We need a long-stroke parallel pneumatic gripper for customers who load wheel rims, castings and small engine blocks by gantry. Part sizes change all day and nobody wants to swap fingers, so I want 200 mm of total jaw travel, gripping from outside or inside. With fingers 300 mm long it must carry 30 kg by friction alone (count on 0.2), and 24 kg with 500 mm fingers. The gantry is gentle, 0.1 g at most. Plant air is 6 bar. Some sites run 8.3, and there nothing may break when one jaw meets an off-centre part. The midpoint between the jaws must come back within 0.5 mm. A full stroke in 1.5 s is fine.

Without fingers, keep it inside 600 x 105 x 190 mm and 18 kg. It bolts down with twelve M8 screws: two rows 45 mm apart, at 54.1, 79.5 and 104.9 mm either side of the middle, plus two 8 mm dowels on the centreline at 104.9. Our fingers take four M12 screws a jaw, 80 mm apart along the travel and 60 across, with two 12 mm dowels midway. Air comes in through two G1/4 ports, both on one part that doesn't move, because torn hoses are the top complaint today. Leave places for our short M8 x 1 proximity switches (22 mm long) and for a position sensor; neither ships as standard.

It will live in casting grit and coolant mist. We expect to sell 500 a year, and I'd like to build one for under 1,500 dollars. How it's made and who makes it is up to you.

The designer's answer:

**What long fingers do to the grip**

30 kg at 1.1 g and a friction of 0.2 needs 30 x 9.81 x 1.1 / (2 x 0.2) = 809 N at each jaw. 24 kg needs 647 N. That is the force at the fingertip, and a long finger cocks its jaw on the guides, so part of the cylinder force is lost as friction.

I take 5% for the seals, 0.08 for the bushes, 77 mm between bush centres (the mean of upper and lower guides) and 74 mm from the cylinder axis up to the finger face. The grip is then 0.95 F / (1 + 0.16 (74 + L) / 77). A 50 mm bore gives 1,178 N at 6 bar, and only 630 N at the tip of a 300 mm finger. That fails. The next standard bore, 63 mm, gives 0.6 x 3,117 = 1,870 N and about 1,000 N at the tip, so 63 it is.

**Hiding 100 mm of stroke in each jaw**

The obvious layout puts a fixed cylinder behind each jaw. It needs 100 mm of stroke, a 13 mm piston and two covers, about 121 mm a side. Even with jaws cut to 110 mm, just enough for the fingers, the gripper comes to some 740 mm against a limit of 600.

So I turn the cylinder round. The jaw is the barrel, and it slides over a piston that stands still on a rod screwed into the end plate. Guide length and cylinder length now share the same 124 mm. The chain is two end plates of 26, two jaws of 124, two strokes of 100, a centre plate of 26 and 4 mm of clearance: 530 mm.

Three shafts carry each jaw: one of 25 mm above the cylinder and two of 20 mm below, so the piston pushes inside their triangle. Ball bushings for these shafts measure 40 and 32 mm outside. They would leave 1.5 and 0.9 mm of metal beside the bore, and grit is bad for them. Wrapped PTFE bushes of 28 and 23 mm leave 7.5 and 5.4 mm, and they also suit the cost aim. With a centred part, 8.3 bar and 500 mm fingers, the tip force is about 1,120 N and the couple 1,120 x 0.574 = 643 N m. Over 77 mm that is 8.4 kN on three bushes of 20 mm length, or 6.4 MPa on average. The upper shaft takes 55% of the couple by its stiffness, which puts 8.6 MPa on its bushes. With all of its share of the couple on one side of the jaw it sees about 245 MPa at its tapped end. That leaves out the thread's notch, the softer core and fatigue, so it isn't shown yet that the shaft lasts. If only one jaw meets the part, the other's force reaches it through the synchroniser and about doubles these figures. Both cases have to be worked out in full before the test; if the shaft fails, it must be thicker. Each bore end has a wiper with an oiled felt wick behind it.

**Keeping the jaws on centre**

A swinging lever could tie the jaws together, but for 100 mm of travel and a swing of 60 degrees either way it needs arms of 50 / sin 60 = 58 mm. That sweeps 115 mm across at mid-stroke, in a body that may be 105 wide. Two round racks on opposite sides of one pinion fit under the cylinders instead.

The hard case is an off-centre part: one jaw stops, and the other's whole 2,587 N at 8.3 bar goes through the racks. The pinion sees 27 N m, and both racks push it the same way, so its bearings share 5.2 kN. The upper needle bearing takes 2.7 kN of its static 6.4, and the lower 6202 takes 2.5 of 3.75. The 6202's 35 mm seat also lets the 25.5 mm pinion in from below. I estimate the tooth contact pressure at 1,340 MPa, still to be tested, so the pinion is case-hardened 16MnCr5 and the racks are induction-hardened 42CrMo4.

Each mesh has 0.16 mm of backlash and each rack floats about 0.055 mm in its jaw's cover. Together that is 0.43 mm between the jaws, so the midpoint shifts by 0.22 mm. The float lets the rack find its own line in the centre plate's bores. Collars and cover tubes enclose the racks.

**Air without a moving hose**

Because the rods stand still, air can go through them. A middle passage feeds the room between piston and inner cover, which closes the jaw. A second passage comes out behind the piston and opens it. At 77 mm/s a jaw takes 240 cm3/s, which is 34 m/s in a 3 mm passage. The two ports in use sit on the right end plate, and two passages in the base carry the air to the left one, whose own ports are plugged.

The stroke ends on the piston's faces, with no cushions. A 2.7 kg jaw with 5 kg of finger arrives with 0.02 J at that speed, but only if the valve's exhaust throttles are set.

**Making 500 a year**

Length decides the process for the air passages. A 4.5 mm hole through a 482 mm base is 107 diameters deep, and 3 mm through a 135 mm rod is 45. Neither is a sensible drilling job, so base and rod are extruded with their passages in place. The jaw is extruded too, with its five bores, because its outline is the same over nearly the whole length and 1,000 a year use 120 m of profile. It is then bored from one end in one set-up, so that cylinder and guides come out parallel, and honed and hard anodised.

End plates and centre plate carry features on several sides, so they are milled from 6061-T6. The covers are laser-cut from S355 and 4 mm thick when finished. The outer one carries the rack's thrust, and I estimate up to 243 MPa there at 8.3 bar, too close to the 276 at which 6061 yields. Pistons, seal retainers, collars and tubes are turned aluminium. The support rings are acetal, so that no metal rubs in the bore.

Hardening a rack along one toothed half bows it, by my estimate 0.3 to 1 mm. It is therefore turned with 0.25 mm of stock a side, straightened in a press, and then ground between centres. The straightening is hand work.

Inserts, bushes, seals, bearings, ball plugs and screws are bought. There are no cables. Later switches screw into the centre plate's wings or hang in slots along the base. A position sensor can couple to the pinion's M6 socket from below; it must count past one turn, since a stroke turns the pinion 546 degrees.

**Closing it up**

Each jaw is built on the bench with its retainer, rack, piston and end plate, and its inner cover goes on last. The guides go through the left jaw and are screwed to its end plate. The centre plate and the right jaw follow. With both jaws shut on the centre plate, the pinion goes up by hand and enters on the right tooth only. Each end plate is then drawn out 1 mm, so that the base passes clear of the passage O-rings. The right guide screws go in after the base's, and the sensor cover closes the underside last. For service the pinion draws out downward once the base is off. To change the cylinder seals, the jaw has to come off the guides.

**Against the brief**

- Travel 200 mm: met, 100 mm a jaw between the piston's stops.
- 30 kg at 300 mm, which needs 809 N: met by calculation at 6 bar when gripping from outside, with 1,000 N. From inside, 843 N leaves only 4%, because the rod takes up piston area: to be tested.
- 24 kg at 500 mm, which needs 647 N: met by calculation from outside, with 810 N; from inside, 683 N, to be tested. The bush friction behind all four figures is an assumption to be tested too.
- Off-centre part at 8.3 bar: the pinion's bearings hold; rack teeth, outer cover and, with long fingers, the guides are to be worked out for repeated hits, then tested.
- Midpoint within 0.5 mm: met at the jaws, 0.22 mm from play; at the tips of long fingers, to be tested.
- Stroke in 1.5 s: 1.3 s with the throttles set to 77 mm/s, to be tested with the orifices in.
- Envelope: met, 530 x 92 x 170 mm; the valve block must keep to the 70 mm of length left.
- Mass 18 kg: met on an estimate of 15.8 kg, which leaves 2.2 for the valve block; the first unit gets weighed.
- Mounting, finger and port interfaces: met, with twelve M8 in rows 45 mm apart at 54.1, 79.5 and 104.9 mm, 8 mm dowels at 104.9, four M12 a jaw at 80 x 60 with 12 mm dowels midway, and two G1/4 ports on the right end plate. No hose moves.
- Switches and sensor: places provided, but the sensor's seat is only 4.5 mm deep, so its body needs an opening in the gantry's plate, still to be agreed with the buyer.
- Grit and mist: to be tested, once the rods have a hard coat; in the model they are bare aluminium, which grit would score under the seals.
- 1,500 dollars: not costed; quotes for the pieces and the assembly time must settle it. Extruded sections, laser-cut covers and wrapped bushes serve it.

Weak spot, still open: grip falls steadily with finger length. If the bush friction proves higher than 0.088, the inside grip misses its need, and a larger bore or bushes further apart must make it up. Two needs are missed.

Nothing holds the part if the air fails. Each port in use needs a pilot-operated check valve with a hand vent, in a block on the right end plate's outer face, because the width has only 13 mm to spare and the length 70. Still to be worked out are the size of the valves, the way from the block into the end plate's air passages, and a seat for it among the screw heads on that face. How long the grip then lasts has to be tested. The manual asks for a control valve with two coils, which stays put when the power fails.

Unthrottled jaws would slam. A fixed orifice in each of those ports must cap their speed. Its bore has to come from a trial: it must keep the stroke within 1.5 s, yet also tame the first stroke after venting, when no trapped air brakes the jaws.

The trade usually gives friction grips twice the force they need; 30 kg at 300 mm gets 1.24 times from outside and 1.04 from inside. So the manual asks for finger pads that hold 0.4 on wet parts, proved by a pull test before the first lift; that makes it 2.5 and 2.1 times. The buyer has yet to say whether the fingers can have such pads.

The model that follows has neither the valve block, nor the orifices, nor the rods' hard coat. It also places the bushes at the jaws' outer ends 18.5 mm too far out, where they would stick out of their bores; the figures above count on them in their seats. All four hold up its release.

design.py (build123d, millimetres) builds the pieces and their assembly, and ends with product, the parts list, where each made piece names the folder of its shop programs. Its other words: bodies: what moves as one, the first standing still; joins: how the copies of a body hold; joints: a tree, each at 0 in the pose drawn; stops: copies that meet at the end of a range; couples: gears, screws, belts and cables; order: each copy with the way it comes from, and how far; show: about six seconds of the product at work; stands: false if it is held, hung or bolted down; mounted: what a wall, door or bench holds; yearly: how many are made in a year; spec: the ratings, loads, sizes and flows of such a product; aside: pushed off its place meanwhile; drives: what moves each axis; tools: tool points with their payload. Part 1 of 2:

FILE: design.py
"""Long-stroke parallel pneumatic gripper: 63 mm bore, 200 mm total travel, jaws synchronised by two racks and a pinion."""
import math

from build123d import *


# ---- Frame: x along the guides, y across, z up from the mounting face
LENGTH, WIDTH, HEIGHT = 530, 92, 170
STROKE = 100
OPEN = 91
BORE, BORE_Z = 63, 96
UPPER_D, UPPER_Z = 25, 149
LOWER_D, LOWER_Y, LOWER_Z = 20, 30, 58
GUIDE_PLAY = 0.08  # comes off the shafts, whose chrome takes up 0.02 of it
GUIDE_SEAT = 4  # depth in the end plates
RACK_Y, RACK_Z = 13, 38
LEAD = 0.5  # lead-in chamfer of bores and spigots
EDGE_R = 0.6  # edges of the extrusions
UPPER_AT = [(0, UPPER_Z)]
LOWER_AT = [(-LOWER_Y, LOWER_Z), (LOWER_Y, LOWER_Z)]
RACK_AT = [(-RACK_Y, RACK_Z), (RACK_Y, RACK_Z)]

# ---- Threads: major diameter, pitch, tap drill
M3, M4, M5, M6 = (3, 0.5, 2.5), (4, 0.7, 3.3), (5, 0.8, 4.2), (6, 1, 5)
M8, M10, M12 = (8, 1.25, 6.8), (10, 1.5, 8.5), (12, 1.75, 10.2)
M8_FINE, M12_FINE, M16_FINE, M18_FINE, M22_FINE = (8, 1, 7), (12, 1.5, 10.5), (16, 1.5, 14.5), (18, 1, 17), (22, 1, 21)
G1_4 = (13.157, 1.337, 11.8)  # ISO 228 pipe thread
CLEAR = {3: 3.4, 5: 5.5, 8: 8.4, 10: 11, 12: 13}
SINK = {3: 6.9, 5: 11.3, 12: 27}  # countersinks for ISO 10642

# ---- O-rings: bore, cord
ROD_RING, SMALL_RING, NECK_RING, CAP_RING, BARREL_RING, PISTON_RING = (5, 1.5), (6, 1.5), (16, 1.5), (13, 1.5), (64, 1.5), (58, 2.5)
GLAND = 1.2  # room for a 1.5 cord, squeezed by a fifth
SMALL_RING_SEAT = 8.8  # at the base passages, where the pressure is always inside the ring; it grips the ring, which so stays in
ROD_RING_SEAT, PIP_D, PIP_L = 8.4, 4.8, 1  # at the rod's ends it changes sides, so a pip backs the ring from inside
STRETCH = 0.4  # of the large rings, as they lie in their grooves

# ---- End plates: x from the inner face outward
END_T, END_TOP, END_TOP_W, END_SHOULDER, END_CHAMFER = 26, 166, 35, 135, 3
END_X = LENGTH / 2 - END_T
ARCH_W, ARCH_H = 42, 3  # between the feet
KEY_L, KEY_W, KEY_Z, KEY_R = 2, 86, 22, 1.5  # the base's end lies in this recess
BASE_SCREW_AT = [(-36, 11.5), (36, 11.5)]
NOTCH_X, NOTCH_R = 14, 10
UPPER_HEAD, LOWER_HEAD = (19, 12.5), (16.5, 10.5)  # counterbores
POCKET_D, POCKET_L = 20.2, 10  # for the cover tube and the rack screw's head
PORT_X, PORT_Y, PORT_FACE_Z = 17, -43, (61, 133)
CLOSE_Z, OPEN_Z = 75, 117
PORT_TAP, PORT_DRILL = 12, 15
SOCKET_PILOT = (25, 3)  # rod socket: the rod's body centres in this bore, and its shoulder seats on the floor
SOCKET_SEAL = (18.8, 5)  # diameter and depth of the O-ring's seat
GALLERY_D, GALLERY_X = 21, (12, 15.5)  # the room round the rod's nose, in which the thread runs out
SOCKET_NOSE, SOCKET_END = 18, 22.5
AIR_D = 4.5
RISER_D, RISER_BALL, RISER_TOP = 7.8, 8, 95  # upright drillings and their plugs
CLOSE_RISER, OPEN_RISER = (19.5, -14.5), (16, 11)  # x, y
CLOSE_LINK_D = 6  # lower port to its riser
CROSS_X, CROSS_D, CROSS_BALL = 21.5, 3.8, 4  # riser to the rod's middle passage
SLANT_D, SLANT_FROM, SLANT_TO = 4, (17.5, PORT_Y, 120), (13.5, -6, 102)  # upper port to the rod's second passage
BALL_GRIP = 0.05

# ---- Base
BASE_L = 2 * (END_X + KEY_L)
RAIL_X = END_X - 0.2
KEY_RELIEF_R = 3  # where the base's sides step in to its keys
FLOOR_Z, RAIL_Z, RAIL_T, RAIL_WALL = 23, 40, 10, 2.5
SLOT_Z, SLOT_ROOM_Z = (24.5, 33.5), (21, 37.5)  # for the brackets of switches that read targets on the jaws' flanks
FLOOR_GROOVE, FLOOR_RAMP = (8, 1), 1
UNDER_GROOVE = 3.5
PASSAGE_AT = [(-12, 13), (12, 13)]
SEAT_Z, SEAT_PLAY, SEAT_W, SEAT_R = 19.5, 0.1, 62, 5
MOUNT_Y, MOUNT_X, MOUNT_L = 22.5, (54.1, 79.5, 104.9), 16
MOUNT_AT = [(side * x, y) for side in (-1, 1) for x in MOUNT_X for y in (-MOUNT_Y, MOUNT_Y)]
MOUNT_DOWEL_D, MOUNT_DOWEL_AT = 8, [(-MOUNT_X[-1], 0), (MOUNT_X[-1], 0)]
BASE_SCREW_TAP, BASE_SCREW_DRILL = 27, 33
CENTRE_SCREW_AT = [(0, -31), (0, 31)]
PIN_D, PIN_L, PIN_HOLE, PIN_AT = 5, 16, 9.5, [(-22, 0), (22, 0)]
PIN_OVER, PIN_UNDER = 0.01, 0.02  # an m6 pin, in a base hole that is reamed under size
SENSOR_HOLE, BEARING_RECESS, BEARING_RELIEF = 12, (35.4, 2), (26, 0.5)  # the recess's floor keeps the lower bearing in
CAP_D, CAP_SEAT, CAP_SCREW_AT = 32, (32.5, 4.5), [(-11.5, 0), (11.5, 0)]
CAP_TAP, CAP_DRILL = 8, 10.5

# ---- Centre plate
CENTRE_T, FOOT_T, BOSS_T, CENTRE_TOP, CENTRE_R = 26, 46, 52, 164, 1.5
BOSS_W, BOSS_TOP, BOSS_R = 50, 50, 12
EAR_Y, EAR_Z, DIP_Y, DIP_R = 39, 70.5, 21, 8
WING_Y, WING_Z, WING_R, WING_CUT = 21, 92, 10.5, 11
# M8 x 1 for short proximity switches, 22 long at most: the face lies flush with the plate's, lock nut and lead lie in the wing's relief
SWITCH_SINK, SWITCH_AT = 11, [(36, 146), (29, 133), (36, 120), (29, 107)]
CENTRE_SCREW_TAP = 24
NEEDLE_BEARING_BORE = 12  # shaft diameter, inside the needles
NEEDLE_BEARING_OD = 16  # outside diameter, once pressed in
NEEDLE_BEARING_L = 10  # width
NEEDLE_BEARING_NEEDLE = 1.5  # needle diameter
NEEDLE_BEARING_N = 22  # needles
NEEDLE_BEARING_WALL = 0.5  # cup wall
LOWER_BEARING, UPPER_BEARING = (15, 35, 11), (NEEDLE_BEARING_BORE, NEEDLE_BEARING_OD, NEEDLE_BEARING_L)  # 6202 and HK1210, good for 3.75 and 6.4 kN at rest
GEAR_ROOM, GEAR_W, GEAR_GAP, STUB_RELIEF = 26.5, 17.5, 0.5, (14, 1)  # packed with grease
CUP_GRIP = 0.025  # an R7 seat for the drawn cup; the 6202's is H7, so that the pinion goes in and comes out by hand
LOWER_BEARING_Z = SEAT_Z - BEARING_RECESS[1]
LOWER_SEAT_L = LOWER_BEARING[2] - BEARING_RECESS[1] + SEAT_PLAY
UPPER_BEARING_Z = LOWER_BEARING_Z + LOWER_BEARING[2] + GEAR_W + 2 * GEAR_GAP

# ---- Jaw: x from its inner face outward
JAW_L, COVER_T = 124, 4
CLOSED_X = CENTRE_T / 2 + 0.5
JAW_X = CLOSED_X + OPEN
BODY_END = JAW_L - COVER_T
HEAD_W, HEAD_Z, LIP_W, LIP_H = 89, 133, 91, 3
PAD_Y, STRIP_Y, STRIP_DROP, GROOVE_DEPTH = 18, 12.5, 1, 4
BARREL_R, WAIST_ANGLE = 37.5, 10
BUMP_Y, BUMP_Z, BUMP_R = 34.5, 78, 6.5
LOBE_R, RACK_LOBE_R, BLEND_R = 14.5, 13.5, 2
COVER_TOP, TAB_Y, CORNER_Z, COVER_FOOT, COVER_R, CORNER_PLAY = 169, 25, 149.5, 51, 3.5, 0.5
LOBE_BACK, LOBE_CLEAR_R = 13, 13.5
INNER_SCREW_AT = [(-23.5, 127.5), (23.5, 127.5), (-BUMP_Y, BUMP_Z), (BUMP_Y, BUMP_Z), (9, 57.5)]
LOBE_SCREW_AT = [(1.5, 48), (26.5, RACK_Z - RACK_LOBE_R + BUMP_R)]  # either side of the rack, whose thrust they carry
OUTER_SCREW_AT = INNER_SCREW_AT + LOBE_SCREW_AT
COVER_TAP, COVER_DRILL = 14, 17
UPPER_WINDOW, LOWER_WINDOW = 29, 22  # in the covers, round the guides
FINGER_X, FINGER_PITCH, FINGER_ROWS = 14, 80, 60
FINGER_AT = [(x, y) for x in (FINGER_X, FINGER_X + FINGER_PITCH) for y in (-FINGER_ROWS / 2, FINGER_ROWS / 2)]
FINGER_L, FINGER_TAP, FINGER_DRILL = 18, 20.5, 24
DOWEL_AT = [(FINGER_X + FINGER_PITCH / 2, y) for y in (-FINGER_ROWS / 2, FINGER_ROWS / 2)]
DOWEL_D, DOWEL_DEPTH = 12, 19
MARK_AT, MARK_D, MARK_DEPTH = (32, -39), 5, 8  # for a pin that keys the finger
HEAD_HOLE_X = (77.5, 109.5)
HEAD_HOLES = [(thread, [(x, z) for x in HEAD_HOLE_X]) for thread, z in ((M6, 143.5), (M8, 157.5))]  # on the rack's side
FLANK_HOLE_AT = [(84, 74), (97, 74)]  # M4, for switch targets
HEAD_TAP, HEAD_DRILL, FLANK_TAP, FLANK_DRILL = 10, 13, 5, 7.5
LINING_T, LINING_L = 1.5, 20  # the PTFE composite is a wrapped bush at each end of a bore, not a layer applied to the bore
BARB, WIPER_BARB, LIP_L, GROOVE_PLAY = 0.3, 0.8, 1, 0.1  # the wear ring, and the wipers that no cover traps, snap in behind a lip
UPPER_WIPER, LOWER_WIPER, WIPER_L, WICK_L, WICK_GRIP = 32, 26, 4, 3, 0.2
UPPER_WICK, LOWER_WICK = UPPER_WIPER - 2 * WIPER_BARB, LOWER_WIPER - 2 * WIPER_BARB  # each wiper's heel stands on the step to its wick's seat
WIPER_SEAT = WIPER_L + WICK_L
LOWER_WIPER_X = LOBE_BACK + LIP_L + GROOVE_PLAY
RACK_BORE, WEAR_OD, WEAR_ID, WEAR_L = 21, 23, 20.3, 4.5
BARREL_SEAT = 67  # for the O-ring at one end and the retainer at the other
SEAL_LEAD_ANGLE = 30  # of the cylinder's mouth, where the piston's O-rings go in

# ---- Piston, rod and retainer
PISTON_T, PISTON_D, PISTON_RIM, PISTON_LAND = 13, 62.4, 1.6, 1  # a land lies between each O-ring and the support ring
SEAL_GROOVE, SUPPORT_GROOVE = (58.8, 3.1), (44.5, 2.1)  # floor and width; the support ring bears after 0.1, and keeps the rims 0.2 off the bore
SUPPORT_Z = PISTON_RIM + SEAL_GROOVE[1] + PISTON_LAND
SEAL_Z = (PISTON_RIM, SUPPORT_Z + SUPPORT_GROOVE[1] + PISTON_LAND)
SUPPORT_OD, SUPPORT_ID, SUPPORT_T, SUPPORT_GAP = 62.9, 44.6, 2, 2
HINGE_T, HINGE_L, HINGE_R = 0.6, 16, 3.5  # the web that bends as the support ring opens
PISTON_DISH_D, PISTON_DISH = 54, 0.5  # in both faces: air gets under them at the stops, where the rims bear
OUTLET_ROOM_D, OUTLET_ROOM_L = 30, 2.5  # in the back, round the rod's outlet
PISTON_FLOOR, THREAD_RELIEF = 3, (22.4, 1.5)
SPANNER_D, SPANNER_DEPTH, SPANNER_R = 5, 5, 16.5
PISTON_X = CLOSED_X + STROKE + COVER_T  # the open jaw's inner cover meets this face
ROD_D, ROD_NECK_D, ROD_TAIL_D, ROD_NOSE_D = 24.95, 20.4, 16.4, 8
ROD_BEVEL = (24.15, 1.1)  # leads the rod through its seal at 20 degrees
ROD_X = PISTON_X + PISTON_FLOOR
ROD_THREAD, ROD_NECK = 7, 3.5  # five turns or more at each end
ROD_SHOULDER, ROD_TAIL, ROD_TAIL_END, ROD_L = [END_X + x - ROD_X for x in (SOCKET_PILOT[1], SOCKET_SEAL[1], GALLERY_X[0], SOCKET_NOSE - GLAND)]
MIDDLE_D, SECOND_D, SECOND_R, OUTLET_D = 3, 3, 5.7, 3  # the rod's passages, and the second one's way out behind the piston
RETAINER_T = BODY_END - COVER_T - STROKE - PISTON_T
RETAINER_L, RETAINER_BOSS, RETAINER_NOSE, RETAINER_PLAY = 8, 48, 1.8, 0.1
RING_LEAD_ANGLE, RING_LEAD_R = 20, 0.2  # lead-ins with rounded edges for the retainer's O-ring, which goes in greased
NOSE_LEAD_L, SEAT_LEAD_L = 0.6, 0.8  # on the retainer's nose, and at the mouth of its seat in the jaw, behind which the rim centres
NOSE_LEAD, SEAT_LEAD = [length * math.tan(math.radians(RING_LEAD_ANGLE)) for length in (NOSE_LEAD_L, SEAT_LEAD_L)]
RETAINER_BORE, RETAINER_MOUTH = 26, 29  # the rod is carried by its pilot and the support ring, and touches only the seal here
ROD_SEAL_ID, ROD_SEAL_OD, ROD_SEAL_H, ROD_SEAL_WIPER, ROD_SEAL_GROOVE = 25, 33, 4.5, 2, (1, 6)

# ---- Synchroniser
MODULE, TEETH, SHIFT, BACKLASH, PRESSURE_ANGLE = 1.5, 14, 0.5, 0.08, 20
PITCH, PITCH_R = math.pi * MODULE, MODULE * TEETH / 2
TIP_R, ROOT_R = PITCH_R + MODULE * (1 + SHIFT), PITCH_R - MODULE * (1.25 - SHIFT)
GEAR_CHAMFER, GEAR_SHOULDER, STUB_R = 1, 18, 0.8
STUB_TAP, STUB_DRILL = 7, 9  # M6, for the optional rotary sensor's coupling and for drawing the pinion out
STUB_GRIP, STUB_PLAY = 0.01, 0.01  # the lower stub is m5; the upper one is h6, and the needles run on it
RACK_D, RACK_PLAY, RACK_L, RACK_GAPS, RACK_FLAT = 16, 0.08, 244, 26, 128  # it slides in the centre plate's hard coat, which takes up 0.025 of the play
RACK_DATUM = RACK_Y - PITCH_R - SHIFT * MODULE  # from the rack's axis to its pitch line
RACK_TAP, RACK_DRILL = 20, 24
TANG_W, TANG_FLOAT, TANG_PLAY = 11, 0.08, 0.3  # two flats clock the rack in the outer cover; the nickel takes up 0.025 of float and play
TANG_L = COVER_T + TANG_FLOAT
PINION_TURN = 90 - math.degrees((JAW_X + BODY_END - RACK_L) / PITCH_R)
SPACER_D, SPACER_T = 16, 2.5
TUBE_D, TUBE_WALL, TUBE_SEAT, TUBE_GRIP, TUBE_REACH = 20, 1.5, (19, 10), 0.05, 6  # collars and cover tubes are pressed into the centre plate
TUBE_X = BOSS_T / 2 - TUBE_SEAT[1]
TUBE_L = END_X + TUBE_REACH - TUBE_X
COLLAR_L = CLOSED_X + BODY_END - 0.5 - TUBE_X

# ---- Bought parts
PLUG_L, PLUG_KEY = 10, 7
BASE_SCREW_L, UPPER_SCREW_L, LOWER_SCREW_L, RACK_SCREW_L = 35, 30, 30, 20
CENTRE_SCREW_L, COVER_SCREW_L, CAP_SCREW_L = 40, 16, 10
GUIDE_L = 2 * (END_X + GUIDE_SEAT)
UPPER_TAP, UPPER_DRILL, LOWER_TAP, LOWER_DRILL = 25, 31, 23, 28

DOWN = (Align.CENTER, Align.CENTER, Align.MAX)
UP = (Align.CENTER, Align.CENTER, Align.MIN)


def on_x(x, way, points):
    """Places (y, z) on a face that looks along x."""
    return [Plane((x, y, z), z_dir=(way, 0, 0)) for y, z in points]


def on_y(y, way, points):
    """Places (x, z) on a face that looks along y."""
    return [Plane((x, y, z), z_dir=(0, way, 0)) for x, z in points]


def on_z(z, way, points):
    """Places (x, y) on a face that looks along z."""
    return [Plane((x, y, z), z_dir=(0, 0, way)) for x, y in points]


def hole(places, d, depth, lead=0):
    """A hole at each place, with a 45 degree lead-in."""
    with Locations(*places):
        Cylinder(d / 2, depth, align=DOWN, mode=Mode.SUBTRACT)
        if lead:
            Cone(d / 2, d / 2 + lead, lead, align=DOWN, mode=Mode.SUBTRACT)


def drilling(places, d, depth):
    """A hole that ends in the point of a 140 degree drill."""
    with Locations(*places):
        Cylinder(d / 2, depth, align=DOWN, mode=Mode.SUBTRACT)
        with Locations((0, 0, -depth)):
            Cone(0, d / 2, d / 2 * math.tan(math.radians(20)), align=DOWN, mode=Mode.SUBTRACT)


def tapped_hole(places, thread, tap_depth, drill_depth, lead=0):
    hole(places, thread[2], drill_depth)
    hole(places, thread[0], tap_depth, lead)


def countersunk_hole(places, size, depth):
    hole(places, CLEAR[size], depth, (SINK[size] - CLEAR[size]) / 2)


def half_section(*points):
    """The half section of a round piece, from (diameter, z) corners; a third number is the radius that rounds a corner."""
    with BuildSketch(Plane.XZ) as sketch:
        with BuildLine():
            Polyline(*[(d / 2, z) for d, z, *_ in points], close=True)
        make_face()
        for d, z, radius in [p for p in points if len(p) == 3]:
            fillet(corners(sketch, [(d / 2, z)]), radius)
    return sketch.sketch


def both_sides(points):
    """A symmetric outline from its +y half."""
    return points + [(-y, z) for y, z in reversed(points)]


def corners(sketch, points):
    return [v for v in sketch.vertices() if any(math.hypot(abs(v.X) - y, v.Y - z) < 0.01 for y, z in points)]


# ---------------------------------------------------------------- frame

def base_section():
    side, lip, web, rail = WIDTH / 2, WIDTH / 2 - RAIL_WALL, WIDTH / 2 - RAIL_T + RAIL_WALL, WIDTH / 2 - RAIL_T
    groove_y, groove_z = FLOOR_GROOVE[0] / 2, FLOOR_Z - FLOOR_GROOVE[1]
    with BuildSketch() as section:
        with BuildLine():
            Polyline(*both_sides([(side, 0), (side, SLOT_Z[0]), (lip, SLOT_Z[0]), (lip, SLOT_ROOM_Z[0]), (web, SLOT_ROOM_Z[0]), (web, SLOT_ROOM_Z[1]),
                                  (lip, SLOT_ROOM_Z[1]), (lip, SLOT_Z[1]), (side, SLOT_Z[1]), (side, RAIL_Z), (rail, RAIL_Z), (rail, FLOOR_Z + FLOOR_RAMP),
                                  (MOUNT_Y, FLOOR_Z), (groove_y + FLOOR_GROOVE[1], FLOOR_Z), (groove_y, groove_z)]), close=True)
        make_face()
        with Locations(*[(y, 0) for y, _ in PASSAGE_AT]):
            Rectangle(UNDER_GROOVE, 2 * UNDER_GROOVE, mode=Mode.SUBTRACT)
        fillet([v for v in section.vertices() if abs(v.X) >= rail - 0.01 or v.Y < SEAT_Z], EDGE_R)
        with Locations(*PASSAGE_AT):
            Circle(AIR_D / 2, mode=Mode.SUBTRACT)
    return section.sketch


def seat_outline():
    with BuildSketch() as seat:
        Rectangle(FOOT_T + 2 * SEAT_PLAY, 2 * WIDTH)
        RectangleRounded(BOSS_T + 1, SEAT_W, SEAT_R)
    return seat.sketch


def key_reliefs():
    """The four corners that are cut from the base's ends, seen from below."""
    with BuildSketch() as reliefs:
        with Locations((END_X - KEY_RELIEF_R, KEY_W / 2)):
            RectangleRounded(END_T, END_T, KEY_RELIEF_R, align=(Align.MIN, Align.MIN))
        mirror(about=Plane.YZ)
        mirror(about=Plane.XZ)
    return reliefs.sketch


def make_base():
    with BuildPart() as base:
        extrude(Plane.YZ * base_section(), BASE_L / 2, both=True)
        extrude(Plane.XY.offset(SEAT_Z) * seat_outline(), RAIL_Z, mode=Mode.SUBTRACT)
        with Locations((-BASE_L / 2, 0, KEY_Z), (BASE_L / 2, 0, KEY_Z)):
            Box(BASE_L - 2 * RAIL_X, WIDTH, RAIL_Z, align=UP, mode=Mode.SUBTRACT)
        extrude(key_reliefs(), SLOT_Z[0] + LEAD, dir=(0, 0, 1), mode=Mode.SUBTRACT)
        for way in (-1, 1):
            tapped_hole(on_x(way * BASE_L / 2, way, BASE_SCREW_AT), M12, BASE_SCREW_TAP, BASE_SCREW_DRILL)
        hole(on_z(SEAT_Z, 1, [(0, 0)]), *BEARING_RECESS)
        hole(on_z(LOWER_BEARING_Z, 1, [(0, 0)]), *BEARING_RELIEF)
        hole(on_z(SEAT_Z, 1, PIN_AT), PIN_D - PIN_UNDER, PIN_HOLE, LEAD)
        hole(on_z(0, -1, MOUNT_AT), M12_FINE[0], RAIL_Z)
        hole(on_z(0, -1, MOUNT_DOWEL_AT), MOUNT_DOWEL_D, RAIL_Z, LEAD)
        countersunk_hole(on_z(0, -1, CENTRE_SCREW_AT), 12, SEAT_Z)
        hole(on_z(0, -1, [(0, 0)]), SENSOR_HOLE, SEAT_Z)
        hole(on_z(0, -1, [(0, 0)]), *CAP_SEAT)
        hole(on_z(CAP_SEAT[1], -1, [(0, 0)]), CAP_RING[0] + 2 * CAP_RING[1], GLAND)
        tapped_hole(on_z(CAP_SEAT[1], -1, CAP_SCREW_AT), M3, CAP_TAP, CAP_DRILL)
    return base.part


def end_outline():
    with BuildSketch() as outline:
        with BuildLine():
            Polyline(*both_sides([(WIDTH / 2, 0), (WIDTH / 2, END_SHOULDER), (END_TOP_W / 2, END_TOP)]), close=True)
        make_face()
    return outline.sketch


def notch_outline():
    """Room for the heads of the base screws, open to the lower corners."""
    y, z = BASE_SCREW_AT[1]
    with BuildSketch() as notch:
        with Locations((y - NOTCH_R, z + NOTCH_R)):
            RectangleRounded(WIDTH / 2, WIDTH / 2, NOTCH_R, align=(Align.MIN, Align.MAX))
        mirror(about=Plane.YZ)
    return notch.sketch


def key_recess():
    """Open to the underside."""
    with BuildSketch() as recess:
        RectangleRounded(KEY_W + 2 * SEAT_PLAY, 2 * (KEY_Z + SEAT_PLAY), KEY_R)
    return recess.sketch


def make_right_end_plate():
    axis = [(0, BORE_Z)]
    with BuildPart() as plate:
        extrude(Plane.YZ * end_outline(), END_T)
        chamfer([e for e in plate.faces().sort_by(Axis.X)[-1].edges() if e.center().Z > 1], END_CHAMFER)
        extrude(Plane.YZ.offset(NOTCH_X) * notch_outline(), END_T, mode=Mode.SUBTRACT)
        with Locations((END_T / 2, 0, 0)):
            Box(END_T, ARCH_W, ARCH_H, align=UP, mode=Mode.SUBTRACT)
        extrude(Plane.YZ * key_recess(), KEY_L, mode=Mode.SUBTRACT)
        chamfer([e for e in plate.faces().sort_by(Axis.X)[0].edges() if 1 < e.center().Z < KEY_Z + 1], LEAD)
        with Locations((0, PORT_Y, PORT_FACE_Z[0])):
            Box(END_T, WIDTH, PORT_FACE_Z[1] - PORT_FACE_Z[0], align=(Align.MIN, Align.MAX, Align.MIN), mode=Mode.SUBTRACT)
        # guides, tubes and screws
        hole(on_x(0, -1, UPPER_AT), UPPER_D, GUIDE_SEAT, LEAD)
        hole(on_x(0, -1, LOWER_AT), LOWER_D, GUIDE_SEAT, LEAD)
        hole(on_x(0, -1, RACK_AT), POCKET_D, POCKET_L, 2 * LEAD)
        hole(on_x(0, -1, UPPER_AT + BASE_SCREW_AT), CLEAR[12], END_T)
        hole(on_x(0, -1, LOWER_AT), CLEAR[10], END_T)
        hole(on_x(END_T, 1, UPPER_AT), *UPPER_HEAD)
        hole(on_x(END_T, 1, LOWER_AT), *LOWER_HEAD)
        # socket of the piston rod
        hole(on_x(0, -1, axis), *SOCKET_PILOT, LEAD)
        hole(on_x(SOCKET_PILOT[1], -1, axis), SOCKET_SEAL[0], SOCKET_SEAL[1] - SOCKET_PILOT[1], 0.3)
        hole(on_x(0, -1, axis), M18_FINE[0], GALLERY_X[0])
        hole(on_x(GALLERY_X[0], -1, axis), GALLERY_D, GALLERY_X[1] - GALLERY_X[0])
        hole(on_x(0, -1, axis), ROD_RING_SEAT, SOCKET_NOSE)
        drilling(on_x(0, -1, axis), AIR_D, SOCKET_END)
        # G1/4 ports and the drillings behind them
        tapped_hole(on_y(PORT_Y, -1, [(PORT_X, CLOSE_Z), (PORT_X, OPEN_Z)]), G1_4, PORT_TAP, PORT_DRILL, LEAD)
        drilling(on_y(PORT_Y, -1, [(PORT_X, CLOSE_Z)]), CLOSE_LINK_D, CLOSE_RISER[1] - PORT_Y)
        slant = Vector(SLANT_FROM) - Vector(SLANT_TO)
        hole([Plane(SLANT_FROM, z_dir=slant)], SLANT_D, slant.length)
        drilling(on_y(PORT_Y, -1, [(CROSS_X, BORE_Z)]), CROSS_D, -PORT_Y)
        hole(on_y(PORT_Y, -1, [(CROSS_X, BORE_Z)]), CROSS_BALL - BALL_GRIP, CROSS_BALL + 1)
        drilling(on_z(ARCH_H, -1, [CLOSE_RISER, OPEN_RISER]), RISER_D, RISER_TOP - ARCH_H)
        hole(on_z(ARCH_H, -1, [CLOSE_RISER, OPEN_RISER]), RISER_BALL - BALL_GRIP, RISER_BALL - 1)
        for at, riser in zip(PASSAGE_AT, (CLOSE_RISER, OPEN_RISER)):
            drilling(on_x(0, -1, [at]), AIR_D, riser[0])
        hole(on_x(KEY_L, -1, PASSAGE_AT), SMALL_RING_SEAT, GLAND)
    return plate.part


def make_left_end_plate():
    with BuildPart() as plate:
        add(mirror(make_right_end_plate(), Plane.YZ, mode=Mode.PRIVATE))
    return plate.part


def centre_outline():
    with BuildSketch() as outline:
        with Locations((0, SEAT_Z)):
            Rectangle(WIDTH, CENTRE_TOP - SEAT_Z, align=(Align.CENTER, Align.MIN))
        fillet(outline.vertices().group_by(Axis.Y)[-1], CENTRE_R)
    return outline.sketch


def foot_outline():
    """The wide foot: it cradles the lower guides, and dips to let the inner covers pass."""
    with BuildSketch() as foot:
        with BuildLine():
            Polyline(*both_sides([(WIDTH / 2, SEAT_Z), (WIDTH / 2, EAR_Z), (EAR_Y, EAR_Z), LOWER_AT[1], (DIP_Y, BOSS_TOP)]), close=True)
        make_face()
        fillet(corners(foot, [(DIP_Y, BOSS_TOP)]), DIP_R)
    return foot.sketch


def boss_outline():
    with BuildSketch() as boss:
        with Locations((0, SEAT_Z)):
            Rectangle(BOSS_W, BOSS_TOP - SEAT_Z, align=(Align.CENTER, Align.MIN))
        fillet(boss.vertices().group_by(Axis.Y)[-1], BOSS_R)
    return boss.sketch


def wing_relief():
    with BuildSketch() as relief:
        with Locations((-WING_Y, WING_Z)):
            RectangleRounded(WIDTH, CENTRE_TOP, WING_R, align=(Align.MAX, Align.MIN))
    return relief.sketch


def make_centre_plate():
    with BuildPart() as plate:
        extrude(Plane.YZ * centre_outline(), CENTRE_T / 2, both=True)
        extrude(Plane.YZ * foot_outline(), FOOT_T / 2, both=True)
        extrude(Plane.YZ * boss_outline(), BOSS_T / 2, both=True)
        hole(on_x(FOOT_T / 2, 1, LOWER_AT), LOWER_D, FOOT_T)
        for way in (-1, 1):  # the two faces are alike, turned half a turn
            extrude(Plane((way * CENTRE_T / 2, 0, 0), x_dir=(0, way, 0), z_dir=(way, 0, 0)) * wing_relief(), -WING_CUT, mode=Mode.SUBTRACT)
            hole(on_x(way * CENTRE_T / 2, way, UPPER_AT), UPPER_D, CENTRE_T, LEAD)
            hole(on_x(way * CENTRE_T / 2, way, [(way * y, z) for y, z in SWITCH_AT]), M8_FINE[0], CENTRE_T, (SWITCH_SINK - M8_FINE[0]) / 2)
            hole(on_x(way * BOSS_T / 2, way, RACK_AT), *TUBE_SEAT, LEAD)
            hole(on_x(way * TUBE_X, way, RACK_AT), RACK_D, TUBE_X, LEAD)
        middle = on_z(SEAT_Z, -1, [(0, 0)])
        hole(middle, LOWER_BEARING[1], LOWER_SEAT_L, LEAD)
        hole(middle, GEAR_ROOM, UPPER_BEARING_Z - SEAT_Z)
        hole(on_z(UPPER_BEARING_Z, -1, [(0, 0)]), UPPER_BEARING[1] - CUP_GRIP, UPPER_BEARING[2], 0.3)
        hole(on_z(UPPER_BEARING_Z + UPPER_BEARING[2], -1, [(0, 0)]), *STUB_RELIEF)
        hole(on_z(SEAT_Z, -1, PIN_AT), PIN_D + 2 * PIN_OVER, PIN_HOLE, LEAD)
        tapped_hole(on_z(SEAT_Z, -1, CENTRE_SCREW_AT), M12, CENTRE_SCREW_TAP, LOWER_Z - LOWER_D / 4 - SEAT_Z)
    return plate.part


def guide(d, thread, tap_depth, drill_depth):
    with BuildPart() as shaft:
        Cylinder((d - GUIDE_PLAY) / 2, GUIDE_L)
        chamfer(shaft.edges().filter_by(GeomType.CIRCLE), 2 * LEAD)
        for way in (-1, 1):
            tapped_hole(on_z(way * GUIDE_L / 2, way, [(0, 0)]), thread, tap_depth, drill_depth)
    return shaft.part


def make_upper_guide():
    return guide(UPPER_D, M12, UPPER_TAP, UPPER_DRILL)


def make_lower_guide():
    return guide(LOWER_D, M10, LOWER_TAP, LOWER_DRILL)


def make_sensor_cover():  # shuts the seat of the optional rotary sensor
    with BuildPart() as cover:
        Cylinder(CAP_D / 2, COVER_T, align=UP)
        countersunk_hole(on_z(COVER_T, 1, CAP_SCREW_AT), 3, COVER_T)
    return cover.part


# ---------------------------------------------------------------- jaws

def jaw_outline(top):
    """Head, waist, barrel, screw bumps and lobes, up to that height."""
    angle = math.radians(WAIST_ANGLE)
    waist = (BARREL_R * math.cos(angle), BORE_Z + BARREL_R * math.sin(angle))
    with BuildSketch() as outline:
        with BuildLine():
            Polyline(waist, (0, BORE_Z), (0, top), (HEAD_W / 2, top), (HEAD_W / 2, HEAD_Z))
            TangentArc(waist, (HEAD_W / 2, HEAD_Z), tangent=(-math.sin(angle), math.cos(angle)))
        make_face()
        with Locations((BUMP_Y, BUMP_Z)):
            Circle(BUMP_R)
            Rectangle(2 * BUMP_R, BUMP_Z - LOWER_Z, align=(Align.CENTER, Align.MAX))
        with Locations(LOWER_AT[1]):
            Circle(LOBE_R)
        mirror(about=Plane.YZ)
        with Locations((0, BORE_Z)):
            Circle(BARREL_R)
        with Locations(RACK_AT[1]):
            Circle(RACK_LOBE_R)
            Rectangle(2 * RACK_LOBE_R, BUMP_Z - RACK_Z, align=(Align.CENTER, Align.MIN))
            Rectangle(LOBE_SCREW_AT[1][0] - RACK_Y, RACK_LOBE_R, align=(Align.MIN, Align.MAX))
        with Locations(*LOBE_SCREW_AT):
            Circle(BUMP_R)
            Rectangle(2 * BUMP_R, LOWER_Z - RACK_Z, align=(Align.CENTER, Align.MIN))
        fillet([v for v in outline.vertices() if v.Y < BORE_Z - 1 and is_crease(outline, v)], BLEND_R)
    return outline.sketch


def is_crease(sketch, vertex):
    """True where two edges meet at an angle."""
    at = Vector(vertex)
    a, b = [e % k for e in sketch.edges() for k in (0, 1) if (e @ k - at).length < 1e-4]
    return abs(a.dot(b)) < 0.99


def jaw_section():
    """The extruded section, without its bores."""
    with BuildSketch() as section:
        add(jaw_outline(HEIGHT))
        with Locations((0, HEIGHT)):
            Rectangle(LIP_W, LIP_H, align=(Align.CENTER, Align.MAX))
            fillet(corners(section, [(LIP_W / 2, HEIGHT)]), EDGE_R)
            Rectangle(2 * PAD_Y, 2 * STRIP_DROP, mode=Mode.SUBTRACT)
        with Locations(*[(side * (PAD_Y + STRIP_Y) / 2, HEIGHT) for side in (-1, 1)]):
            RectangleRounded(PAD_Y - STRIP_Y, 2 * GROOVE_DEPTH, BLEND_R, mode=Mode.SUBTRACT)
    return section.sketch


def lobe_relief():
    """What is cut from the jaw's inner end, so that it closes over the foot of the centre plate."""
    y, z = LOWER_Y - LOBE_CLEAR_R, LOWER_Z + LOBE_CLEAR_R
    with BuildSketch() as relief:
        with BuildLine():
            Polyline(*both_sides([(WIDTH, 0), (WIDTH, z), (y, z), (y, COVER_FOOT)]), close=True)
        make_face()
        fillet(corners(relief, [(y, z)]), LOBE_CLEAR_R)
        fillet(corners(relief, [(y, COVER_FOOT)]), BUMP_R)
    return relief.sketch


def head_corners(play):
    """The head's upper corners, which stand forward flush with the inner cover."""
    with BuildSketch() as pair:
        with Locations((TAB_Y + play, CORNER_Z + play)):
            RectangleRounded(WIDTH / 2, WIDTH / 2, COVER_R - play, align=(Align.MIN, Align.MIN))
        mirror(about=Plane.YZ)
    return pair.sketch


def retainer_seat():
    """Half section of the seat in the jaw's outer end, which lies on z = 0."""
    beyond = BARREL_SEAT + 2 * GLAND
    return half_section((0, -RETAINER_T), (BARREL_SEAT, -RETAINER_T), (BARREL_SEAT, -SEAT_LEAD_L, RING_LEAD_R), (BARREL_SEAT + 2 * SEAT_LEAD, 0, RING_LEAD_R),
                        (beyond, 0), (beyond, 1), (0, 1))


def make_jaw():
    with BuildPart() as jaw:
        extrude(Plane.YZ * jaw_section(), BODY_END)
        with BuildSketch(Plane.YZ):
            Rectangle(2 * WIDTH, 2 * HEIGHT)
            add(head_corners(CORNER_PLAY), mode=Mode.SUBTRACT)
        extrude(amount=COVER_T, mode=Mode.SUBTRACT)
        extrude(Plane.YZ * lobe_relief(), LOBE_BACK, mode=Mode.SUBTRACT)
        # cylinder
        hole(on_x(COVER_T, -1, [(0, BORE_Z)]), BARREL_SEAT, GLAND)
        hole(on_x(COVER_T + GLAND, -1, [(0, BORE_Z)]), BORE, BODY_END)
        with Locations(*on_x(COVER_T + GLAND, -1, [(0, BORE_Z)])):
            Cone(BORE / 2, BORE / 2 + LEAD, LEAD / math.tan(math.radians(SEAL_LEAD_ANGLE)), align=DOWN, mode=Mode.SUBTRACT)
        mouth = on_x(BODY_END, 1, [(0, BORE_Z)])[0]
        revolve(mouth * retainer_seat(), Axis(mouth.origin, mouth.z_dir), mode=Mode.SUBTRACT)
        # guide bores, with seats for wick and wiper at each end
        for at, d, wick, start in ((UPPER_AT, UPPER_D, UPPER_WICK, COVER_T), (LOWER_AT, LOWER_D, LOWER_WICK, LOWER_WIPER_X)):
            hole(on_x(start + WIPER_SEAT, -1, at) + on_x(BODY_END - WIPER_SEAT, 1, at), d + 2 * LINING_T, BODY_END / 2, LEAD)
            hole(on_x(start, -1, at) + on_x(BODY_END, 1, at), wick, WIPER_SEAT)
        hole(on_x(COVER_T, -1, UPPER_AT) + on_x(BODY_END, 1, UPPER_AT), UPPER_WIPER, WIPER_L, 0.3)
        hole(on_x(BODY_END, 1, LOWER_AT), LOWER_WIPER, WIPER_L, 0.3)
        hole(on_x(LOBE_BACK, -1, LOWER_AT), LOWER_WICK, LIP_L, 0.3)
        hole(on_x(LOBE_BACK + LIP_L, -1, LOWER_AT), LOWER_WIPER, WIPER_L + GROOVE_PLAY)
        hole(on_x(BODY_END, 1, RACK_AT[1:]), RACK_BORE, BODY_END)
        hole(on_x(LOBE_BACK, -1, RACK_AT[1:]), WEAR_OD - 2 * BARB, LIP_L, 0.3)
        hole(on_x(LOBE_BACK + LIP_L, -1, RACK_AT[1:]), WEAR_OD + GROOVE_PLAY, WEAR_L + GROOVE_PLAY)
        tapped_hole(on_x(COVER_T, -1, INNER_SCREW_AT) + on_x(BODY_END, 1, OUTER_SCREW_AT), M5, COVER_TAP, COVER_DRILL)
        # finger face and switch targets
        tapped_hole(on_z(HEIGHT, 1, FINGER_AT), M16_FINE, FINGER_TAP, FINGER_DRILL)
        hole(on_z(HEIGHT, 1, DOWEL_AT), DOWEL_D, DOWEL_DEPTH, LEAD)
        hole(on_z(HEIGHT, 1, [MARK_AT]), MARK_D, MARK_DEPTH)
        for size, at in HEAD_HOLES:
            tapped_hole(on_y(HEAD_W / 2, 1, at), size, HEAD_TAP, HEAD_DRILL, LEAD)
        for way in (-1, 1):
            tapped_hole(on_y(way * (BUMP_Y + BUMP_R), way, FLANK_HOLE_AT), M4, FLANK_TAP, FLANK_DRILL, LEAD)
    return jaw.part


def inner_cover_outline():
    with BuildSketch() as outline:
        add(jaw_outline(COVER_TOP))
        with Locations((0, COVER_FOOT)):
            Rectangle(2 * DIP_Y, BORE_Z - COVER_FOOT, align=(Align.CENTER, Align.MIN))
        add(lobe_relief(), mode=Mode.SUBTRACT)
        add(head_corners(0), mode=Mode.SUBTRACT)
        fillet(corners(outline, [(BUMP_Y + BUMP_R, LOWER_Z + LOBE_CLEAR_R)]), BUMP_R - LEAD)
        fillet(corners(outline, [(TAB_Y, COVER_TOP), (HEAD_W / 2, CORNER_Z)]), BLEND_R)
        with Locations(*UPPER_AT):
            Circle(UPPER_WINDOW / 2, mode=Mode.SUBTRACT)
    return outline.sketch


def tang_outline(play):
    """The rack's end, with its two flats."""
    with BuildSketch() as tang:
        Circle((RACK_D + play) / 2)
        Rectangle(TANG_W + play, 2 * RACK_D, mode=Mode.INTERSECT)
    return tang.sketch


def outer_cover_outline():
    with BuildSketch() as outline:
        add(jaw_outline(COVER_TOP))
        fillet(corners(outline, [(HEAD_W / 2, COVER_TOP)]), COVER_R)
        for at, d in ((UPPER_AT, UPPER_WINDOW), (LOWER_AT, LOWER_WINDOW), ([(0, BORE_Z)], RETAINER_BOSS + LEAD)):
            with Locations(*at):
                Circle(d / 2, mode=Mode.SUBTRACT)
        with Locations(RACK_AT[1]):
            add(tang_outline(TANG_PLAY), mode=Mode.SUBTRACT)
    return outline.sketch


def make_inner_cover():
    with BuildPart() as cover:
        extrude(Plane.YZ * inner_cover_outline(), COVER_T)
        countersunk_hole(on_x(0, -1, INNER_SCREW_AT), 5, COVER_T)
    return cover.part


def make_outer_cover():
    with BuildPart() as cover:
        extrude(Plane.YZ * outer_cover_outline(), COVER_T)
        countersunk_hole(on_x(COVER_T, 1, OUTER_SCREW_AT), 5, COVER_T)
    return cover.part


def sleeve(inside, outside, length, lead=0):
    with BuildPart() as part:
        Cylinder(outside / 2, length, align=UP)
        if lead:
            chamfer(part.edges().filter_by(GeomType.CIRCLE).sort_by(Axis.Z)[-1], lead)
        hole(on_z(length, 1, [(0, 0)]), inside, length, lead)
    return part.part


def make_upper_wick():
    return sleeve(UPPER_D - WICK_GRIP, UPPER_WICK, WICK_L)


def make_lower_wick():
    return sleeve(LOWER_D - WICK_GRIP, LOWER_WICK, WICK_L)


def make_wear_ring():
    return sleeve(WEAR_ID, WEAR_OD, WEAR_L, 0.3)


# ---------------------------------------------------------------- cylinders

def make_piston():
    """Front face on z = 0; the rod screws in from the back."""
    with BuildPart() as piston:
        Cylinder(PISTON_D / 2, PISTON_T, align=UP)
        for (floor, width), z in ((SEAL_GROOVE, SEAL_Z[0]), (SUPPORT_GROOVE, SUPPORT_Z), (SEAL_GROOVE, SEAL_Z[1])):
            revolve(half_section((BORE, z), (floor, z), (floor, z + width), (BORE, z + width)), Axis.Z, mode=Mode.SUBTRACT)
        back = on_z(PISTON_T, 1, [(0, 0)])
        hole(on_z(0, -1, [(0, 0)]) + back, PISTON_DISH_D, PISTON_DISH)
        hole(back, OUTLET_ROOM_D, OUTLET_ROOM_L)
        hole(back, M22_FINE[0], PISTON_T - PISTON_FLOOR)
        hole(on_z(PISTON_FLOOR, -1, [(0, 0)]), *THREAD_RELIEF)
        hole(on_z(PISTON_FLOOR, 1, [(0, 0)]), ROD_RING_SEAT, GLAND)
        hole(back, MIDDLE_D, PISTON_T)
        hole(on_z(0, -1, [(-SPANNER_R, 0), (SPANNER_R, 0)]), SPANNER_D, SPANNER_DEPTH)
    return piston.part


def hinge_notch():
    """Leaves a web along the support ring's rim."""
    with BuildSketch() as notch:
        Circle(SUPPORT_OD / 2 - HINGE_T)
        Rectangle(SUPPORT_OD, HINGE_L, align=(Align.MAX, Align.CENTER), mode=Mode.INTERSECT)
        fillet(notch.vertices(), HINGE_R)
    return notch.sketch


def support_outline():
    """Slit on one side and notched to a hinge on the other, so that it opens over the piston."""
    with BuildSketch() as ring:
        Circle(SUPPORT_OD / 2)
        Circle(SUPPORT_ID / 2, mode=Mode.SUBTRACT)
        Rectangle(SUPPORT_OD, SUPPORT_GAP, align=(Align.MIN, Align.CENTER), mode=Mode.SUBTRACT)
        add(hinge_notch(), mode=Mode.SUBTRACT)
    return ring.sketch


def make_support_ring():
    with BuildPart() as ring:
        extrude(support_outline(), SUPPORT_T)
    return ring.part


def make_piston_rod():
    """Piston end on z = 0. The middle passage closes the jaw, the second one opens it."""
    front, rear, neck = M22_FINE[0], M18_FINE[0], ROD_THREAD + ROD_NECK
    with BuildPart() as rod:
        revolve(half_section((0, -PIP_L), (PIP_D, -PIP_L), (PIP_D, 0), (ROD_NECK_D, 0), (front, (front - ROD_NECK_D) / 2), (front, ROD_THREAD),
                             (ROD_NECK_D, ROD_THREAD), (ROD_NECK_D, neck), (ROD_D - 2 * LEAD, neck), (ROD_D, neck + LEAD),
                             (ROD_D, ROD_SHOULDER - ROD_BEVEL[1]), (ROD_BEVEL[0], ROD_SHOULDER), (ROD_TAIL_D, ROD_SHOULDER), (ROD_TAIL_D, ROD_TAIL),
                             (rear, ROD_TAIL), (rear, ROD_TAIL_END - (rear - ROD_TAIL_D) / 2), (ROD_TAIL_D, ROD_TAIL_END), (ROD_NOSE_D, ROD_TAIL_END),
                             (ROD_NOSE_D, ROD_L - 0.3), (ROD_NOSE_D - 0.6, ROD_L), (PIP_D, ROD_L), (PIP_D, ROD_L + PIP_L), (0, ROD_L + PIP_L)), Axis.Z)
        hole(on_z(-PIP_L, -1, [(0, 0)]), MIDDLE_D, ROD_L + 2 * PIP_L)
        hole(on_z(0, -1, [(SECOND_R, 0)]), SECOND_D, ROD_L)
        hole(on_x(ROD_D / 2, 1, [(0, ROD_THREAD + ROD_NECK / 2)]), OUTLET_D, ROD_D / 2 - SECOND_R)
    return rod.part

def make_seal_retainer():
    """Inner face on z = 0; the O-ring lies round the nose, and the boss stands through the outer cover."""
    rim, nose, boss = BARREL_SEAT - RETAINER_PLAY, BARREL_SEAT - 2 * GLAND, RETAINER_BOSS
    with BuildPart() as retainer:
        revolve(half_section((0, 0), (nose - 2 * NOSE_LEAD, 0, RING_LEAD_R), (nose, NOSE_LEAD_L, RING_LEAD_R), (nose, RETAINER_NOSE), (rim, RETAINER_NOSE),
                             (rim, RETAINER_T), (boss, RETAINER_T), (boss, RETAINER_L - LEAD), (boss - 2 * LEAD, RETAINER_L), (0, RETAINER_L)), Axis.Z)
        hole(on_z(0, -1, [(0, 0)]), RETAINER_BORE, RETAINER_L, 0.3)
        hole(on_z(ROD_SEAL_GROOVE[0], -1, [(0, 0)]), ROD_SEAL_OD, ROD_SEAL_GROOVE[1] - ROD_SEAL_GROOVE[0])
        hole(on_z(RETAINER_L, 1, [(0, 0)]), RETAINER_MOUTH, RETAINER_L - ROD_SEAL_GROOVE[1], LEAD)
    return retainer.part


# ---------------------------------------------------------------- synchroniser

def gear_outline():
    pressure = math.radians(PRESSURE_ANGLE)
    base_r = PITCH_R * math.cos(pressure)
    involute = lambda a: math.tan(a) - a
    half = (PITCH / 2 + 2 * SHIFT * MODULE * math.tan(pressure) - BACKLASH) / (2 * PITCH_R) + involute(pressure)
    radii = [base_r + (TIP_R - base_r) * (k / 6) ** 1.5 for k in range(7)]
    flank = [(r, half - involute(math.acos(base_r / r))) for r in radii]
    polar = lambda r, a: (r * math.cos(a), r * math.sin(a))
    step = 2 * math.pi / TEETH
    with BuildSketch() as gear:
        with BuildLine():
            for k in range(TEETH):
                mid = k * step
                Spline(*[polar(r, mid - a) for r, a in flank])
                ThreePointArc(polar(TIP_R, mid - flank[-1][1]), polar(TIP_R, mid), polar(TIP_R, mid + flank[-1][1]))
                Spline(*[polar(r, mid + a) for r, a in flank])
                ThreePointArc(polar(base_r, mid + half), polar(ROOT_R, mid + step / 2), polar(base_r, mid + step - half))
        make_face()
    return gear.sketch


def pinion_blank():
    """Corners (diameter, z) of the turned blank, from the lower stub up."""
    ring = LOWER_BEARING[2]
    low, top = ring + GEAR_GAP, ring + GEAR_GAP + GEAR_W
    end = top + GEAR_GAP + UPPER_BEARING[2]
    lower, upper = LOWER_BEARING[0] + STUB_GRIP, UPPER_BEARING[0] - STUB_PLAY
    return [(lower - 2 * LEAD, 0), (lower, LEAD), (lower, ring), (GEAR_SHOULDER, ring), (GEAR_SHOULDER, low), (2 * (TIP_R - GEAR_CHAMFER), low), (2 * TIP_R, low + GEAR_CHAMFER),
            (2 * TIP_R, top - GEAR_CHAMFER), (2 * (TIP_R - GEAR_CHAMFER), top), (upper, top), (upper, end - LEAD), (upper - 2 * LEAD, end)]


def make_pinion():
    blank = pinion_blank()
    with BuildPart() as pinion:
        revolve(half_section((0, 0), *blank, (0, blank[-1][1])), Axis.Z)
        fillet(pinion.edges().filter_by(GeomType.CIRCLE).filter_by_position(Axis.Z, blank[-3][1], blank[-3][1]).sort_by(SortBy.RADIUS)[0], STUB_R)
        with BuildSketch(Plane.XY.offset(LOWER_BEARING[2] + GEAR_GAP)):
            Circle(TIP_R + 1)
            add(gear_outline(), mode=Mode.SUBTRACT)
        extrude(amount=GEAR_W, mode=Mode.SUBTRACT)
        tapped_hole(on_z(0, -1, [(0, 0)]), M6, STUB_TAP, STUB_DRILL)
    return pinion.part


def make_rack():
    """Shoulders on x = 0, tang toward +x, tail toward -x, teeth toward -y."""
    slope = math.tan(math.radians(PRESSURE_ANGLE))
    tip, root, half = -RACK_DATUM - MODULE, -RACK_DATUM + 1.25 * MODULE, (PITCH / 2 + BACKLASH) / 2
    with BuildPart() as rack:
        with BuildSketch(Plane.YZ.offset(TANG_L)):
            Circle((RACK_D - RACK_PLAY) / 2)
        extrude(amount=-RACK_L - TANG_L)
        chamfer(rack.edges().filter_by(GeomType.CIRCLE), LEAD)
        with BuildSketch(Plane.YZ):
            Rectangle(2 * RACK_D, 2 * RACK_D)
            add(tang_outline(0), mode=Mode.SUBTRACT)
        extrude(amount=TANG_L, mode=Mode.SUBTRACT)
        with Locations((-RACK_L, tip, 0)):
            Box(RACK_FLAT, RACK_D, RACK_D, align=(Align.MIN, Align.MAX, Align.CENTER), mode=Mode.SUBTRACT)
        with BuildSketch():
            with Locations(*[(-RACK_L + k * PITCH, 0) for k in range(1, RACK_GAPS + 1)]):
                Polygon((-half - MODULE * slope, tip), (half + MODULE * slope, tip), (half - 1.25 * MODULE * slope, root), (1.25 * MODULE * slope - half, root), align=None)
        extrude(amount=RACK_D / 2, both=True, mode=Mode.SUBTRACT)
        tapped_hole(on_x(TANG_L, 1, [(0, 0)]), M8, RACK_TAP, RACK_DRILL)
    return rack.part


def make_rack_spacer():  # screwed tight on the tang's end; the outer cover floats between it and the rack's shoulders
    return sleeve(CLEAR[8], SPACER_D, SPACER_T, 0.3)


def pressed_tube(length):
    """Press seat on z = 0, lead-in at the free end."""
    seat, inside = TUBE_SEAT[0] + TUBE_GRIP, TUBE_D - 2 * TUBE_WALL
    with BuildPart() as tube:
        revolve(half_section((inside, 0), (seat - 0.8, 0), (seat, 0.4), (seat, TUBE_SEAT[1]), (TUBE_D, TUBE_SEAT[1]), (TUBE_D, length - LEAD),
                             (TUBE_D - 2 * LEAD, length), (inside, length)), Axis.Z)
    return tube.part


def make_rack_collar():
    return pressed_tube(COLLAR_L)


def make_cover_tube():
    return pressed_tube(TUBE_L)


# ---------------------------------------------------------------- bought parts

def hex_socket(z, key, depth):
    with BuildSketch(Plane.XY.offset(z)) as socket:
        RegularPolygon(key / 2, 6, major_radius=False)
    extrude(socket.sketch, -depth, mode=Mode.SUBTRACT)


def make_cap_screw(d, length):  # ISO 4762
    head, key = {8: (13, 6), 10: (16, 8), 12: (18, 10)}[d]
    with BuildPart() as screw:
        revolve(half_section((0, -length), (d - 1.2, -length), (d, 0.6 - length), (d, 0), (head, 0), (head, 0.9 * d), (head - 0.18 * d, d), (0, d)), Axis.Z)
        hex_socket(d, key, 0.55 * d)
    return screw.part


def make_countersunk_screw(d, length):  # ISO 10642
    key = {3: 2, 5: 3, 12: 8}[d]
    with BuildPart() as screw:
        revolve(half_section((0, -length), (0.8 * d, -length), (d, 0.1 * d - length), (d, -0.62 * d), (2.24 * d, 0), (0, 0)), Axis.Z)
        hex_socket(0, key, 0.44 * d)
    return screw.part


def make_thread_insert(inside, outside, length):
    with BuildPart() as insert:
        Cylinder(outside / 2, length, align=DOWN)
        chamfer(insert.edges().filter_by(GeomType.CIRCLE).sort_by(Axis.Z)[0], 0.8)
        hole(on_z(0, 1, [(0, 0)]), inside, length, 0.1 * inside - 0.2)
    return insert.part


def make_port_plug():  # DIN 906 R1/4
    with BuildPart() as plug:
        Cylinder(G1_4[0] / 2, PLUG_L, align=DOWN)
        chamfer(plug.edges().filter_by(GeomType.CIRCLE), 0.6 * G1_4[1])
        hex_socket(0, PLUG_KEY, PLUG_L / 2)
    return plug.part


def make_o_ring(bore, cord, stretch=0):
    with BuildPart() as ring:
        Torus((bore + stretch + cord) / 2, cord / 2)
    return ring.part


def make_ball(d):
    with BuildPart() as ball:
        Sphere(d / 2)
    return ball.part


def make_dowel_pin():  # ISO 8734
    with BuildPart() as pin:
        Cylinder((PIN_D + PIN_OVER) / 2, PIN_L, align=UP)
        chamfer(pin.edges().filter_by(GeomType.CIRCLE), LEAD)
    return pin.part


def make_inner_ring(bore, outside, width):
    return sleeve(bore, bore + 0.32 * (outside - bore), width)


def make_outer_ring(bore, outside, width):
    with BuildPart() as ring:
        Cylinder(outside / 2, width, align=UP)
        chamfer(ring.edges().filter_by(GeomType.CIRCLE), 0.3)
        hole(on_z(width, 1, [(0, 0)]), bore + 0.32 * (outside - bore) + 0.2, width)
    return ring.part


def make_needle_bearing_cup():
    with BuildPart() as cup:
        Cylinder(NEEDLE_BEARING_OD / 2, NEEDLE_BEARING_L)
        fillet(cup.edges().filter_by(GeomType.CIRCLE), 0.8 * NEEDLE_BEARING_WALL)  # drawn and rolled over
        Cylinder(NEEDLE_BEARING_OD / 2 - NEEDLE_BEARING_WALL, NEEDLE_BEARING_L - 2 * NEEDLE_BEARING_WALL, mode=Mode.SUBTRACT)
        Cylinder(NEEDLE_BEARING_BORE / 2 + 0.2 * NEEDLE_BEARING_NEEDLE, NEEDLE_BEARING_L, mode=Mode.SUBTRACT)  # the lips keep the cage in
    return Pos(0, 0, NEEDLE_BEARING_L / 2) * cup.part


def make_needle_bearing_needles():
    middle, room = (NEEDLE_BEARING_BORE + NEEDLE_BEARING_NEEDLE) / 2, NEEDLE_BEARING_L - 2 * NEEDLE_BEARING_WALL
    with BuildPart() as needles:
        Cylinder(middle + 0.25 * NEEDLE_BEARING_NEEDLE, room - 0.2)  # the cage
        Cylinder(middle - 0.2 * NEEDLE_BEARING_NEEDLE, room, mode=Mode.SUBTRACT)
        with PolarLocations(middle, NEEDLE_BEARING_N):
            Cylinder(NEEDLE_BEARING_NEEDLE / 2 - 0.01, room - 0.4 * NEEDLE_BEARING_NEEDLE - 0.6)
    return Pos(0, 0, NEEDLE_BEARING_L / 2) * needles.part


def make_lining(shaft):
    """A wrapped bush, with its joint toward -y."""
    outside = shaft + 2 * LINING_T
    with BuildPart() as bush:
        Cylinder(outside / 2, LINING_L, align=UP)
        chamfer(bush.edges().filter_by(GeomType.CIRCLE), 1, math.tan(math.radians(20)), reference=bush.faces().filter_by(GeomType.CYLINDER)[0])
        hole(on_z(0, -1, [(0, 0)]) + on_z(LINING_L, 1, [(0, 0)]), shaft, LINING_L / 2, 0.3)
        with Locations((0, -outside / 2, 0)):
            Box(0.3, outside, LINING_L, align=UP, mode=Mode.SUBTRACT)
    return bush.part


def make_wiper(shaft, outside):
    """As fitted: heel on z = 0, lip outward."""
    with BuildPart() as wiper:
        revolve(half_section((shaft + 1.5, 0), (outside, 0), (outside, WIPER_L), (outside - 2, WIPER_L), (outside - 2.5, WIPER_L / 2), (shaft + 1, WIPER_L),
                             (shaft - 0.3, WIPER_L), (shaft + 1.5, WIPER_L / 4)), Axis.Z)
    return wiper.part


def make_rod_seal():
    """U-cup and wiper in one, as fitted: heel on z = 0, the cup's lips toward the pressure, the wiping lip toward -z."""
    d, w, h = ROD_SEAL_ID, ROD_SEAL_OD - ROD_SEAL_ID, ROD_SEAL_H
    with BuildPart() as seal:
        revolve(half_section((d + 0.5 * w, 0.55 * h), (d + 0.3 * w, h), (d + 0.1 * w, h), (d - 0.1 * w, 0.82 * h), (d + 0.05 * w, 0.4 * h), (d + 0.05 * w, 0),
                             (d - 0.05 * w, -ROD_SEAL_WIPER), (d + 0.2 * w, -ROD_SEAL_WIPER), (d + 0.45 * w, 0),
                             (d + 0.95 * w, 0), (d + 0.95 * w, 0.4 * h), (d + 1.1 * w, 0.82 * h), (d + 0.9 * w, h), (d + 0.7 * w, h)), Axis.Z)
    return seal.part


# ---------------------------------------------------------------- assembly

SIDES = (Rot(0, 0, 180), Rot(0, 0, 0))  # left and right are alike, turned half a turn


def both(places, x=0):
    """The places, shifted by x, on the left and then on the right."""
    return [side * Pos(x, 0, 0) * p.location for side in SIDES for p in places]


def on_jaws(places):
    return both(places, JAW_X)


def on_ends(x, way, points):
    """Places (y, z) at x in the left and then the right end plate; way 1 looks outward."""
    return [p.location for side in (-1, 1) for p in on_x(side * (END_X + x), side * way, points)]


def located(places):
    return [p.location for p in places]


if __name__ == "__main__":
    axis, own = [(0, BORE_Z)], [Plane.XY]
    upright = lambda x: [Plane((x, 0, BORE_Z), x_dir=(0, 0, 1), z_dir=(1, 0, 0))]
    bore_ends = lambda start, at: [Plane((x, y, z), x_dir=(0, 0, 1), z_dir=(1, 0, 0)) for x in (start + WIPER_SEAT, BODY_END - WIPER_SEAT - LINING_L) for y, z in at]  # joints to the side
    jaw, inner_cover, outer_cover = make_jaw(), make_inner_cover(), make_outer_cover()
